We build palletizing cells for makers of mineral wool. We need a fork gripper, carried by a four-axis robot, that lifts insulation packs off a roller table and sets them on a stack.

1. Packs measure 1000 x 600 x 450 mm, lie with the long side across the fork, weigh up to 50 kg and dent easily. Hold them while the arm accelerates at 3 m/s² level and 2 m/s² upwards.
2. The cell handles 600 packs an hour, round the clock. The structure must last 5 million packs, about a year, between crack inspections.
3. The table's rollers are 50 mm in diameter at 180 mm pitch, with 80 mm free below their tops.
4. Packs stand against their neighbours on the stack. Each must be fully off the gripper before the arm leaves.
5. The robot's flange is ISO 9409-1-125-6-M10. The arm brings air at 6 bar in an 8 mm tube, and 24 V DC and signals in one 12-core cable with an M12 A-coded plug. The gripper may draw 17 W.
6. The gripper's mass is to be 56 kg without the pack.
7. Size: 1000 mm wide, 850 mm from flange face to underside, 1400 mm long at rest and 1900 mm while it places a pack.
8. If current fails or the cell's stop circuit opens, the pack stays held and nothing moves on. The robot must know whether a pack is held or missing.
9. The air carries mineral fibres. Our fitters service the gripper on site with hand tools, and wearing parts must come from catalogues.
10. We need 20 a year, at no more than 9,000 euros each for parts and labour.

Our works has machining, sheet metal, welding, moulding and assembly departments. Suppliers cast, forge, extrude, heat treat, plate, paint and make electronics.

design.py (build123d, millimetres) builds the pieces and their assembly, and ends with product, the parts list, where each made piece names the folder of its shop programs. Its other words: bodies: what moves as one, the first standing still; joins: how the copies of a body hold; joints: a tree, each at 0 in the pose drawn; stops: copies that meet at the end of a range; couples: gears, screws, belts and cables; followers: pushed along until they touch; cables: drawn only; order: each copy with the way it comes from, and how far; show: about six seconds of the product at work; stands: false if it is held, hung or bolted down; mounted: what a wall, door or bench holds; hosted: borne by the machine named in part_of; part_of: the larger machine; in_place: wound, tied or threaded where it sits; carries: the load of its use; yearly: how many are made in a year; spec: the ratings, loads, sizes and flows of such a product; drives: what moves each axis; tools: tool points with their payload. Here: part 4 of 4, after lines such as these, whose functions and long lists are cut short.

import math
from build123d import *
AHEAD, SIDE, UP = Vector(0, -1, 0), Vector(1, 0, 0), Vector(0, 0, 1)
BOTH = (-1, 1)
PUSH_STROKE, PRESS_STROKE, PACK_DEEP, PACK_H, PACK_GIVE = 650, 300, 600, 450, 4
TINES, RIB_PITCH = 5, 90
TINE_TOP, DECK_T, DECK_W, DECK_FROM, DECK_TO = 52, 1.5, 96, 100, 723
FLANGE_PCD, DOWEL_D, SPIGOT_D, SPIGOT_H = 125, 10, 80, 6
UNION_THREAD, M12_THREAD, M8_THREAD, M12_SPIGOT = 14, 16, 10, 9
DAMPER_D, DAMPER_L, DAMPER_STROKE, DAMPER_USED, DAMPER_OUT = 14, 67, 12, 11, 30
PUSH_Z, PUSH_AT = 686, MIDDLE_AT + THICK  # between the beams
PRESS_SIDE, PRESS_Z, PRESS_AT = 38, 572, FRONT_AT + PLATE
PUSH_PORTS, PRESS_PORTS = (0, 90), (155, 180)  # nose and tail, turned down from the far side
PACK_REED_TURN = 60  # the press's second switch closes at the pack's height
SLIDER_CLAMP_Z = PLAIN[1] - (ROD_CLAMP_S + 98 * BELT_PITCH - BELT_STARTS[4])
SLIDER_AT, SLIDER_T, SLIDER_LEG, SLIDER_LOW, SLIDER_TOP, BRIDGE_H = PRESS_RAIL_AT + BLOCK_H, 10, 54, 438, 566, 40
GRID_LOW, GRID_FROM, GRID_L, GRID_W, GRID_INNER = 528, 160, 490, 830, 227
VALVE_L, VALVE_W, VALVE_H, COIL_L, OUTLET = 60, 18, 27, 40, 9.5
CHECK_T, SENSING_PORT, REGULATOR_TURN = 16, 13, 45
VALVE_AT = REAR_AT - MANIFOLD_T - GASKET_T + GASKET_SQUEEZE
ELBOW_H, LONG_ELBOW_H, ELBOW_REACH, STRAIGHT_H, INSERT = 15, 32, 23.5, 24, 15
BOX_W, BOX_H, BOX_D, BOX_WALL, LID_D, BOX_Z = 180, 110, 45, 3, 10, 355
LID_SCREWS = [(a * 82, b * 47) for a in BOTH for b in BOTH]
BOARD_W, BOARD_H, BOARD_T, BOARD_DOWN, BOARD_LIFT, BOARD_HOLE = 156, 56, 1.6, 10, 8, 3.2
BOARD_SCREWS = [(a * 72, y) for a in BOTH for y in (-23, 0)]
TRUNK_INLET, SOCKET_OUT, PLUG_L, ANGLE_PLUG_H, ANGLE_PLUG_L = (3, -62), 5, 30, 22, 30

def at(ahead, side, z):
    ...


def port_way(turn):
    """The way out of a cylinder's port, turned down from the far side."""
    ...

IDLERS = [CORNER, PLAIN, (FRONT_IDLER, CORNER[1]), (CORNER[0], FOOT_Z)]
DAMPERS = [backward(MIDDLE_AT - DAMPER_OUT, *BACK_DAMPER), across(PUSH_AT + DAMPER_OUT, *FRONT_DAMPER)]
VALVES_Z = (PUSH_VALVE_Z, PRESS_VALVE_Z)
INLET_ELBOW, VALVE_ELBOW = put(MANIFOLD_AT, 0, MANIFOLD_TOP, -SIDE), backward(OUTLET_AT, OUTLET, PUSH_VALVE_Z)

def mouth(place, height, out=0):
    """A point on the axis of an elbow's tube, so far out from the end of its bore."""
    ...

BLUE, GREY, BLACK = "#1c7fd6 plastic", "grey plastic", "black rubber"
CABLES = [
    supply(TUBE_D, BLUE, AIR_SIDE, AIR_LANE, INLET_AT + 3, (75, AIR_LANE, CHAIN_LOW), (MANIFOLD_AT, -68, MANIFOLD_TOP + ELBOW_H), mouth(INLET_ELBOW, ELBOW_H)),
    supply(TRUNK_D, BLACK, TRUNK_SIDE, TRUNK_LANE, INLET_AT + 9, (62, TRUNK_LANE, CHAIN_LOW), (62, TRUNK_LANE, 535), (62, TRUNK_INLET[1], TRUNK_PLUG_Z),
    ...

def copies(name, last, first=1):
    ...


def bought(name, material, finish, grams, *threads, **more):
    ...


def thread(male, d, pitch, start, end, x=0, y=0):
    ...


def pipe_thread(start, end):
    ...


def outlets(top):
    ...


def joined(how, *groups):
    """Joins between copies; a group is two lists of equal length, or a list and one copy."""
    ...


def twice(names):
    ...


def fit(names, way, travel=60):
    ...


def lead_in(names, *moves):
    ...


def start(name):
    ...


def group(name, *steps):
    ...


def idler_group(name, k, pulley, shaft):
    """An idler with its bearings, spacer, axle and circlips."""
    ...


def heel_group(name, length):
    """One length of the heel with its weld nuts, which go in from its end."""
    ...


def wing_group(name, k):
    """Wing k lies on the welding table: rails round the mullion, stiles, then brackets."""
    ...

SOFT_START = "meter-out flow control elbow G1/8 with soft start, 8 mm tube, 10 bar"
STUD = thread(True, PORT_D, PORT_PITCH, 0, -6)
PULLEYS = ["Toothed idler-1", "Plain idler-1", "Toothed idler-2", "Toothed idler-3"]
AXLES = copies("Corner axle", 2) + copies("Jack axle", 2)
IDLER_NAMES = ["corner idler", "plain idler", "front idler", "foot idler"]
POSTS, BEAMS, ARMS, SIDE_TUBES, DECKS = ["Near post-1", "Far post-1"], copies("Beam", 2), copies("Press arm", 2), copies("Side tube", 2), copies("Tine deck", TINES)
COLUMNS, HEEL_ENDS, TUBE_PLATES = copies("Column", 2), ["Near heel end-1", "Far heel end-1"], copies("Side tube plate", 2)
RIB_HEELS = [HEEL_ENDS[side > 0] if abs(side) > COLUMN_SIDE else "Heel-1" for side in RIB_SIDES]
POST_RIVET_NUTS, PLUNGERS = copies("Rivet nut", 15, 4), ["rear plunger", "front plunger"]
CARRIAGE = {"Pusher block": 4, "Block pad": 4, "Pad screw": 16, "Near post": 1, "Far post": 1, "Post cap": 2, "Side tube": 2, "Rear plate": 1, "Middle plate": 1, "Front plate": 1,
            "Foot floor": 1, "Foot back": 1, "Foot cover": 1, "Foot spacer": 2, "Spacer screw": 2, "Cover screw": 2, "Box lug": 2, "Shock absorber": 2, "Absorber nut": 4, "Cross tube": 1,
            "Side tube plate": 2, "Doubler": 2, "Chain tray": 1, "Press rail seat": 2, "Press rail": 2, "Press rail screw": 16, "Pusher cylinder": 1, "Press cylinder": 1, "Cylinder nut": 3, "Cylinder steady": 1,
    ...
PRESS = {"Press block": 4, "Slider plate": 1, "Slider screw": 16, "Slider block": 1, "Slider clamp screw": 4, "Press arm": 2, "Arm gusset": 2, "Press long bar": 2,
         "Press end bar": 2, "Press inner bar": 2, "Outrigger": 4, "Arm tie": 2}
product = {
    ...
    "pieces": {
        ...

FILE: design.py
        **{name: bought("solenoid valve 5/3, spring centred, exhaust centre, G1/8, two coils 24 V 3 W, 8 bar", "aluminium", "dark grey plastic", 170, *outlets(VALVE_H))
           for name in ("Pusher valve", "Press valve")},
        "Check plate": bought("twin pilot-operated check valve with bleed button, valve mounted on O-rings, G1/8, 8 bar", "aluminium", "aluminium", 55, *outlets(CHECK_T)),
        "Valve gasket": bought("valve maker's gasket for a 5/3 valve G1/8 on a manifold", "rubber NBR", BLACK, 1.2),
        "Silencer": bought("exhaust silencer G1/8, sintered bronze", "bronze", "brass", 9, STUD),
        "Elbow": bought("push-in elbow G1/8, 8 mm tube, swivelling, 10 bar", "brass", "nickel", 14, STUD),
        "Long elbow": bought("long push-in elbow G1/8, 8 mm tube, swivelling, 10 bar", "brass", "nickel", 24, STUD),
        "Throttle elbow": bought(SOFT_START, "brass", "nickel", 30, STUD),
        "Sensing throttle": bought(SOFT_START + ", with gauge port", "brass", "nickel", 36, STUD, pipe_thread((0, SENSING_PORT, ELBOW_H), (0, SENSING_PORT - 7, ELBOW_H))),
        "Straight fitting": bought("straight push-in fitting G1/8, 8 mm tube, 10 bar", "brass", "nickel", 12, STUD),
        "Regulator": bought("screw-in pressure regulator G1/8 with back flow, swivelling, 8 mm tube, 1 to 8 bar", "brass and PBT", "black plastic", 48, STUD),
        "Pressure switch": bought("pressure switch G1/8, closes below 0.6 bar, bears 10 bar, 24 V 0.1 A", "brass", "brass", 35, STUD),
        "Reed switch": bought("cylinder reed switch 24 V 0.1 A", "PA6", "black plastic", 3),
        "Switch band": bought("switch mounting band for a 32 mm round cylinder", "pa66", "white plastic", 2, flexible=True),
        "Air union": bought("bulkhead push-in union M14 x 1, 8 mm tube, 10 bar", "brass", "nickel", 26, thread(True, UNION_THREAD, 1, 0, -18)),
        "Union nut": bought("panel nut M14 x 1", "brass", "nickel", 3, thread(False, UNION_THREAD, 1, 0, 3)),
        "Trunk inlet": bought("panel connector M12, A-coded, 12 pins, 30 V 1.5 A", "brass", "nickel", 18, thread(True, M12_THREAD, 1.5, 0, -9), thread(True, 12, 1, SOCKET_OUT, SOCKET_OUT + M12_SPIGOT)),
        "Inlet nut": bought("panel nut M16 x 1.5", "brass", "nickel", 3, thread(False, M12_THREAD, 1.5, 0, 3)),
        "Trunk plug": bought("angled cable connector M12, A-coded, 12 sockets, 30 V 1.5 A", "TPU and brass", "black plastic", 20, thread(False, 12, 1, 0, M12_SPIGOT + 1)),
        "Arm plug": bought("straight cable connector M12, A-coded, 12 sockets, 30 V 1.5 A", "TPU and brass", "black plastic", 16, thread(False, 12, 1, 0, M12_SPIGOT + 1)),
        "Lead socket": bought("panel socket M8, 3 poles, 30 V 3 A", "brass", "nickel", 7, thread(True, M8_THREAD, 0.75, 0, -9), thread(False, 8, 1, SOCKET_OUT, SOCKET_OUT - 8)),
        "Lead socket nut": bought("panel nut M10 x 0.75", "brass", "nickel", 2, thread(False, M8_THREAD, 0.75, 0, 3)),
        "Lead plug": bought("cable plug M8, 3 poles, 30 V 3 A", "TPU and brass", "black plastic", 7, thread(True, 8, 1, 0, -6.5)),
        "Junction box": bought("junction box 180 x 110 x 55, ABS, IP65", "ABS", "light grey plastic", 155, *[thread(False, 4, 0.7, BOX_D, BOX_D - 10, x, y) for x, y in LID_SCREWS],
                               *[thread(False, 3, 0.5, BOX_WALL + BOARD_LIFT, BOX_WALL, x, y - BOARD_DOWN) for x, y in BOARD_SCREWS]),
        "Box lid": bought("lid of junction box 180 x 110 x 55, ABS, with gasket", "ABS", "light grey plastic", 77),
        "Line clamp": bought("twin line clamp for 7 and 8 mm, M6", "PP", "black plastic", 8),
        "Chain end": bought("end bracket of energy chain 10 x 20, R63, with tie comb", "PA6-GF30", "black plastic", 6),
        "Long way bushing": bought("snap bushing for a 24 mm hole, 8 mm panel", "PA6", "black plastic", 1.7, flexible=True),
        "Way bushing": bought("snap bushing for a 24 mm hole, 5 mm panel", "PA6", "black plastic", 1.3, flexible=True),

        **{name: bought("cable tie 4.8 x 250, nylon, 220 N", "pa66", "white plastic", 1.5, flexible=True) for name in ("Post strap", "Carriage strap", "Nose strap", "Tube tie", "Lead strap")},
    },
    "bodies": {
        "frame": ["Heel-1"],
        "carriage": [copy for name, count in CARRIAGE.items() for copy in copies(name, count)] + ["Trunk inlet-2", "Inlet nut-2", "Chain end-2", *copies("Chain end screw", 4, 3), *POST_RIVET_NUTS],
        "press": [copy for name, count in PRESS.items() for copy in copies(name, count)] + ["Clamp plate-1"],
        "press rod": ["Press piston rod-1", "Floating coupling-2", "Rod nut-4", "Rod nut-5", "Rod clamp-1", "Belt end plate-1", *copies("Guide bush", 2), *copies("Rod clamp screw", 4)],
        **{name: [plunger] for name, plunger in zip(PLUNGERS, copies("Plunger", 2))},
        **{name: [pulley, *copies("Bearing outer ring", 2 * k + 2, 2 * k + 1)] for k, (name, pulley) in enumerate(zip(IDLER_NAMES, PULLEYS))},
    },
    # Welds are MIG fillets, made in jigs before the powder coat; the rail seats are stitched and the weld nuts projection welded. Rivet nuts are upset with a setting tool.
    "joins": [
        *joined("weld", (COLUMNS, "Heel-1"), (HEEL_ENDS, COLUMNS), (copies("Heel cap", 2), HEEL_ENDS), (copies("Column cap", 4), COLUMNS * 2), (copies("Knee plate", 2), COLUMNS),
                (copies("Column cap", 2), "Heel-1"), (copies("Column cap", 2), HEEL_ENDS), (copies("Weld nut", 2 * TINES), RIB_HEELS), (copies("Tine rib", 2 * TINES), RIB_HEELS),
                (copies("Beam back", 2), BEAMS), (copies("Beam gusset", 4), twice(BEAMS)), (["Beam-2", "Stop lug-1"], "Beam gusset-5"), (copies("Pusher rail seat", 2), BEAMS),
                ([*copies("Knee plate", 2), *BEAMS, *copies("Beam back", 2), *copies("Beam gusset", 4), "Anchor plate-1", "Stop bar-1"], "Head tube-1"),
                (twice(copies("Beam tie", 2)), BEAMS * 2), (copies("Beam end", 2), BEAMS), (["Inlet bracket-1", "Stop lug-1"], BEAMS), (copies("Riser", 4), BEAMS * 2),
                (copies("Riser", 4), twice(copies("Beam tie", 2))), (copies("Riser cap", 4), copies("Riser", 4)), (copies("Tine rib", 2 * TINES), twice(DECKS))),
        *joined("weld", (copies("Post cap", 2), POSTS), (SIDE_TUBES, TUBE_PLATES), (TUBE_PLATES, POSTS), (copies("Box lug", 2), POSTS), (POSTS, "Rear plate-1"), (POSTS, "Foot back-1"),
                ([*POSTS, "Foot back-1"], "Foot floor-1"), (copies("Press rail seat", 2), POSTS), (copies("Doubler", 2), SIDE_TUBES), ([*copies("Doubler", 2), "Middle plate-1"], "Cross tube-1"),
                (SIDE_TUBES, "Front plate-1"), (["Middle plate-1", "Front plate-1"], "Chain tray-1"), (copies("Block pad", 4), twice(SIDE_TUBES))),
        *joined("weld", (copies("Wing stile", 4), copies("Wing rail", 4)), (copies("Wing stile", 4), [f"Wing rail-{k}" for k in (2, 1, 4, 3)]), (copies("Wing rail", 4), twice(copies("Wing mullion", 2))),
                *[(copies(f"{hand} wing bracket", 2), tubes) for hand in ("Right", "Left") for tubes in (copies("Wing mullion", 2), ["Wing stile-1", "Wing stile-3"])]),
        *joined("weld", ([*ARMS, *copies("Arm gusset", 2)], "Slider plate-1"), (copies("Arm gusset", 2), ARMS), (ARMS, "Press long bar-1"), (twice(copies("Arm tie", 2)), ARMS * 2),
                *[([*copies("Press end bar", 2), *copies("Press inner bar", 2)], bar) for bar in copies("Press long bar", 2)],
                (copies("Outrigger", 4), twice(ARMS)), (copies("Outrigger", 4), twice(copies("Press inner bar", 2)))),
        *joined("crimp", (copies("Rivet nut", 3), [*BEAMS, "Beam tie-1"]), (POST_RIVET_NUTS[:6], POSTS[0]), (POST_RIVET_NUTS[6:], POSTS[1])),
        *joined("press", (["Flange spigot-1", "Flange dowel-1"], "Adapter plate-1"), (copies("Riser dowel", 2), ["Riser cap-2", "Riser cap-4"]), (copies("Guide bush", 2), "Rod clamp-1"),
                (copies("Bearing outer ring", 8), twice(PULLEYS))),
        *joined("snap", (copies("Circlip", 8), twice(AXLES)), (["Long way bushing-1"], "Middle plate-1"), (["Way bushing-1"], "Front plate-1"),
                (["Press pin-1"], "Far post-1")),
        *joined("glue", (["Rating plate-1"], "Beam-1")),
        *joined("tie", (copies("Switch band", 4), twice(["Pusher cylinder-1", "Press cylinder-1"])), (copies("Switch band", 4), copies("Reed switch", 4)),
                (["Post strap-1", *copies("Carriage strap", 2)], "Side tube-1"), (["Nose strap-1", "Lead strap-3"], "Press cylinder-1"), (copies("Lead strap", 2), "Pusher cylinder-1")),
    ],
    "joints": [
        {"name": "pusher", "type": "slide", "on": "frame", "moves": "carriage", "at": list(at(PUSH_AT, 0, PUSH_Z)), "axis": list(AHEAD), "range": [0, PUSH_STROKE]},
        {"name": "press", "type": "slide", "on": "carriage", "moves": "press", "at": list(at(SLIDER_AT, 0, SLIDER_CLAMP_Z)), "axis": list(-UP), "range": [0, PRESS_STROKE]},
        {"name": "press rod", "type": "slide", "on": "carriage", "moves": "press rod", "at": list(at(PRESS_AT, PRESS_SIDE, PRESS_Z)), "axis": list(-AHEAD), "range": [0, PRESS_STROKE]},
        *[{"name": name, "type": "hinge", "on": "carriage", "moves": name, "at": list(at(a, 0, z)), "axis": list(SIDE)} for name, (a, z) in zip(IDLER_NAMES, IDLERS)],
        *[{"name": name, "type": "slide", "on": "carriage", "moves": name, "at": list(place.position), "axis": list(inward), "range": [-pushed, DAMPER_STROKE - pushed]}
          for name, place, inward, pushed in zip(PLUNGERS, DAMPERS, (AHEAD, -AHEAD), (DAMPER_USED, 0))],
    ],
    "stops": [
        *[{"joint": "pusher", "at": end, "between": ["Pusher cylinder-1", "Pusher piston rod-1"]} for end in (0, PUSH_STROKE)],
        *[{"joint": "press rod", "at": end, "between": ["Press piston rod-1", "Press cylinder-1"]} for end in (0, PRESS_STROKE)],
        *[{"joint": name, "at": end - pushed, "between": [f"Plunger-{k}", f"Shock absorber-{k}"]} for k, name, pushed in zip((1, 2), PLUNGERS, (DAMPER_USED, 0)) for end in (0, DAMPER_STROKE)],
    ],
    "followers": [{"joint": name, "between": [plunger, stop], "toward": -1} for name, plunger, stop in zip(PLUNGERS, copies("Plunger", 2), ("Stop bar-1", "Stop lug-1"))],
    "couples": [
        {"follows": "plain idler", "drive": "press", "between": ["Clamp plate-1", "Plain idler-1"], "belt": "Belt-1"},
        {"follows": "press rod", "drive": "plain idler", "between": ["Plain idler-1", "Belt end plate-1"], "belt": "Belt-1"},
        *[{"follows": name, "drive": "plain idler", "between": [pulley, "Plain idler-1"], "belt": "Belt-1", "crossed": True} for name, pulley in zip(IDLER_NAMES, PULLEYS) if name != "plain idler"],
    ],
    # Peak is the full bore at 6 bar; drawing back, either cylinder gives 415 N. The press's rated force is its regulator's upper setting.
    "drives": [
        {"joint": "pusher", "by": ["Pusher piston rod-1", "Pusher cylinder-1"], "rated": 338, "peak": 483, "speed": 600},
        {"joint": "press", "by": ["Press cylinder-1", "Press piston rod-1"], "rated": 320, "peak": 483, "speed": 400},
    ],
    "tools": [{"on": "Tine deck-3", "at": list(at(GRID_FROM + PACK_DEEP / 2, 0, TINE_TOP)), "payload_kg": 50}],
    "carries": [
        {"on": DECKS, "newtons": 490},
        {"on": copies("Wing mullion", 2), "newtons": 338, "way": list(-AHEAD)},
        {"on": copies("Press inner bar", 2), "newtons": 320, "way": list(UP)},
    ],
    "cables": CABLES,
    # The groups "beams", "posts", "deck" and "press frame" each go on the mill as a weldment, where their seats for rails, blocks and adapter are cut in line.
    "order": [
        heel_group("heel", "Heel-1"), heel_group("near end", HEEL_ENDS[0]), heel_group("far end", HEEL_ENDS[1]), start("@heel"),
        *[fit(name, s * SIDE) for names in (COLUMNS, ("@near end", "@far end"), copies("Heel cap", 2)) for name, s in zip(names, BOTH)], fit(copies("Column cap", 2), -UP),
        fit(copies("Column cap", 4, 3), UP), fit(copies("Knee plate", 2), UP, 100), fit("Head tube-1", UP), fit("Stop bar-1", AHEAD), fit("Anchor plate-1", UP),
        group("beams", start("Beam-1"), fit(copies("Beam tie", 2), SIDE), fit("Beam-2", SIDE), fit(copies("Beam back", 2), -AHEAD), fit(copies("Beam end", 2), AHEAD),
              fit(["Stop lug-1", "Inlet bracket-1"], UP, 80), fit("Beam gusset-5", -UP), fit(copies("Riser", 4), UP), fit(copies("Riser cap", 4), UP), fit(copies("Pusher rail seat", 2), -UP)),
        fit("@beams", UP), fit(copies("Beam gusset", 4), -UP),
        *[step for k in range(TINES) for step in (group(f"tine {k + 1}", start(DECKS[k]), fit(copies("Tine rib", 2 * k + 2, 2 * k + 1), -UP)), fit(f"@tine {k + 1}", AHEAD, 100))],
        fit(copies("Tine screw", 2 * TINES), UP), fit([*copies("Rivet nut", 2), *copies("Riser dowel", 2)], UP), fit("Rivet nut-3", -UP),
        fit(copies("Pusher rail", 2), -UP), fit(copies("Pusher rail screw", 36), -UP), fit(copies("Pusher block", 4), AHEAD, 1100),
        fit(["Line clamp-1", "Chain end-1"], -UP), fit(["Line clamp screw-1", *copies("Chain end screw", 2)], -UP), fit("Floating coupling-1", AHEAD), fit("Rod nut-1", -AHEAD),
        fit(["Air union-1", "Trunk inlet-1"], -AHEAD), lead_in(["Union nut-1", "Inlet nut-1"], AHEAD * 16, -UP * 60),
        group("carriage",
              group("posts", start("Foot floor-1"), fit(POSTS, UP), fit(["Foot back-1", "Rear plate-1", *copies("Box lug", 2)], -AHEAD), fit(copies("Post cap", 2), UP),
                    fit(copies("Press rail seat", 2), AHEAD)),
              group("deck", start("Side tube-1"), *[fit(name, SIDE) for name in ("Doubler-1", "Cross tube-1", "Doubler-2", "Side tube-2")], fit("Middle plate-1", UP, 130),
                    fit("Chain tray-1", -UP), fit("Front plate-1", AHEAD), fit(TUBE_PLATES, -AHEAD), fit(copies("Block pad", 4), UP)),
              start("@posts"), fit("@deck", AHEAD), fit(POST_RIVET_NUTS[:6], -SIDE), fit(POST_RIVET_NUTS[6:], SIDE),
              fit("Press pin-1", SIDE), fit("Long way bushing-1", -AHEAD), fit("Way bushing-1", AHEAD), fit("Chain end-2", UP), fit(copies("Chain end screw", 4, 3), UP),
              fit(copies("Press rail", 2), AHEAD), fit(copies("Press rail screw", 16), AHEAD), fit(copies("Press block", 4), -UP, 480),
              fit(["Press cylinder-1", "Press piston rod-1"], AHEAD, 80), fit("Cylinder nut-2", -AHEAD), fit("Rod nut-4", -AHEAD), fit("Floating coupling-2", -AHEAD),
              group("rod clamp", start("Rod clamp-1"), fit("Guide bush-1", -AHEAD), fit("Guide bush-2", AHEAD)),
              lead_in("@rod clamp", -AHEAD * 40, -UP * 80), fit("Guide shaft-1", AHEAD, 420), fit("Shaft screw-1", -AHEAD), fit("Rod nut-5", -AHEAD),
              group("corner idlers", idler_group("corner", 0, PULLEYS[0], AXLES[0]), start("@corner"), idler_group("plain", 1, PULLEYS[1], AXLES[1]), fit("@plain", AHEAD),
                    fit("Near cheek-1", -SIDE), fit("Far cheek-1", SIDE)),
              fit("@corner idlers", UP, 180), fit(copies("Cheek screw", 4), -AHEAD), fit("Idler fork-1", AHEAD), fit(copies("Fork screw", 2), -AHEAD, 30),
              idler_group("front", 2, PULLEYS[2], AXLES[2]), lead_in("@front", AHEAD * 30, UP * 60), fit(copies("Front jack nut", 2), AHEAD), fit(copies("Front jack screw", 2), AHEAD),
              fit(copies("Foot jack nut", 2), UP), idler_group("foot", 3, PULLEYS[3], AXLES[3]), fit("@foot", AHEAD, 80), fit(copies("Foot jack screw", 2), -UP), fit(copies("Foot jack nut", 4, 3), UP),
              {"put": ["Belt-1"], "in_place": "threaded"}, fit("Belt end plate-1", -SIDE, 50), fit(copies("Rod clamp screw", 4), -UP),
              fit(copies("Foot spacer", 2), AHEAD, 80), fit(copies("Spacer screw", 2), -AHEAD), fit("Foot cover-1", AHEAD), fit(copies("Cover screw", 2), AHEAD),
              lead_in(["Pusher cylinder-1", "Pusher piston rod-1"], AHEAD * 55, UP * 80), fit("Cylinder nut-1", -AHEAD), fit("Rod nut-3", -AHEAD), fit("Rod extension-1", -AHEAD), fit("Rod nut-2", -AHEAD),
              fit("Cylinder steady-1", AHEAD, 90), fit("Cylinder nut-3", AHEAD),
              *[step for k, out in ((1, -AHEAD), (2, AHEAD)) for step in (fit([f"Shock absorber-{k}", f"Plunger-{k}"], out), fit(f"Absorber nut-{2 * k - 1}", out), fit(f"Absorber nut-{2 * k}", -out))],
              lead_in("Throttle elbow-1", SIDE * 7, UP * 60), fit("Throttle elbow-2", -UP, 25), fit("Throttle elbow-3", -SIDE, 25), fit("Straight fitting-1", port_way(PRESS_PORTS[0]), 20),
              group("valves", start("Manifold-1"), fit(copies("Silencer", 2), -UP), fit("Elbow-1", UP), fit(copies("Valve gasket", 2), -AHEAD),
                    fit(["Pusher valve-1", "Press valve-1"], -AHEAD), fit(copies("Check plate", 2), -AHEAD), fit(copies("Valve screw", 4), -AHEAD),
                    fit(["Elbow-2", "Sensing throttle-1"], -AHEAD), fit("Pressure switch-1", UP), fit(["Long elbow-1", "Regulator-1"], -AHEAD)),
              fit("@valves", -AHEAD), fit(copies("Manifold screw", 2), -AHEAD),
              group("box", start("Junction box-1"), fit([*copies("Lead socket", 9), "Trunk inlet-2"], UP), fit([*copies("Lead socket nut", 9), "Inlet nut-2"], -UP, 20),
                    fit([*copies("Lead plug", 9), "Trunk plug-1"], UP)),
              fit("@box", -AHEAD), fit(copies("Box seal", 4), -AHEAD), fit(copies("Box screw", 4), -AHEAD), fit("Signal board-1", -AHEAD), fit(copies("Board screw", 4), -AHEAD), fit("Box lid-1", -AHEAD), fit(copies("Lid screw", 4), -AHEAD),
              fit(copies("Reed switch", 2), SIDE, 12), fit("Reed switch-3", port_way(PACK_REED_TURN), 12), lead_in("Reed switch-4", -AHEAD * 25, SIDE * 12), {"put": ["Steady grommet-1"], "in_place": "opened"},
              {"put": [*copies("Switch band", 4), "Post strap-1", *copies("Carriage strap", 2), "Nose strap-1", *copies("Lead strap", 3)], "in_place": "tied"}),
        lead_in("@carriage", AHEAD * 30, -UP * 30, AHEAD * 1300),
        fit(copies("Pad screw", 16), -UP, 100),
        lead_in("Clamp plate-1", -SIDE * 40, AHEAD * 80), fit("Slider block-1", AHEAD),
        group("press frame", start("Press long bar-1"), fit([*copies("Press end bar", 2), *copies("Press inner bar", 2)], AHEAD), fit("Press long bar-2", AHEAD), fit(ARMS, UP),
              fit([*copies("Outrigger", 4), *copies("Arm tie", 2)], UP), fit("Slider plate-1", -AHEAD), fit(copies("Arm gusset", 2), UP)),
        lead_in("@press frame", AHEAD * 10, -UP * 100, AHEAD * 850), fit(copies("Slider screw", 16), AHEAD, 20), fit(copies("Slider clamp screw", 4), AHEAD),
        wing_group("near wing", 0), fit("@near wing", -SIDE), wing_group("far wing", 1), fit("@far wing", SIDE), fit(copies("Wing screw", 6), -SIDE), fit(copies("Wing screw", 12, 7), SIDE),
        {"put": ["Tube tie-1"], "in_place": "tied"},
        fit("Nose plate-1", AHEAD), fit(copies("Nose screw", 4), AHEAD), fit(copies("Lip screw", 2), UP), fit("Rating plate-1", -SIDE),
        group("adapter", start("Adapter plate-1"), fit(["Flange spigot-1", "Flange dowel-1"], UP), fit(copies("Lock washer", 6), -UP), fit(copies("Flange screw", 6), -UP)),
        fit("@adapter", UP), fit(copies("Adapter screw", 8), UP), lead_in("Arm plug-1", -AHEAD * 12, UP * 60),
    ],
    "show": [
        {"move": {"press": 250}, "seconds": 1.2},
        {"move": {"press": 0}, "seconds": 1.2},
        {"move": {"pusher": PUSH_STROKE}, "seconds": 1.8},
        {"move": {"pusher": 0}, "seconds": 1.8},
    ],
    "spec": {
        "grams": 56000,
        "volts": 24,
        "watts": 17,
        "mates": [["Adapter plate-1", f"PCD {FLANGE_PCD}"]],
        "loads": [{"in": "Manifold-1", "bar": 6}],
        "flows": [{"of": "air", "bar": 6, "in": list(mouth(INLET_ELBOW, ELBOW_H, INSERT - 2)), "out": list(at(VALVE_AT - 4, 0, z)), "bore": 4} for z in VALVES_Z],
    },
}
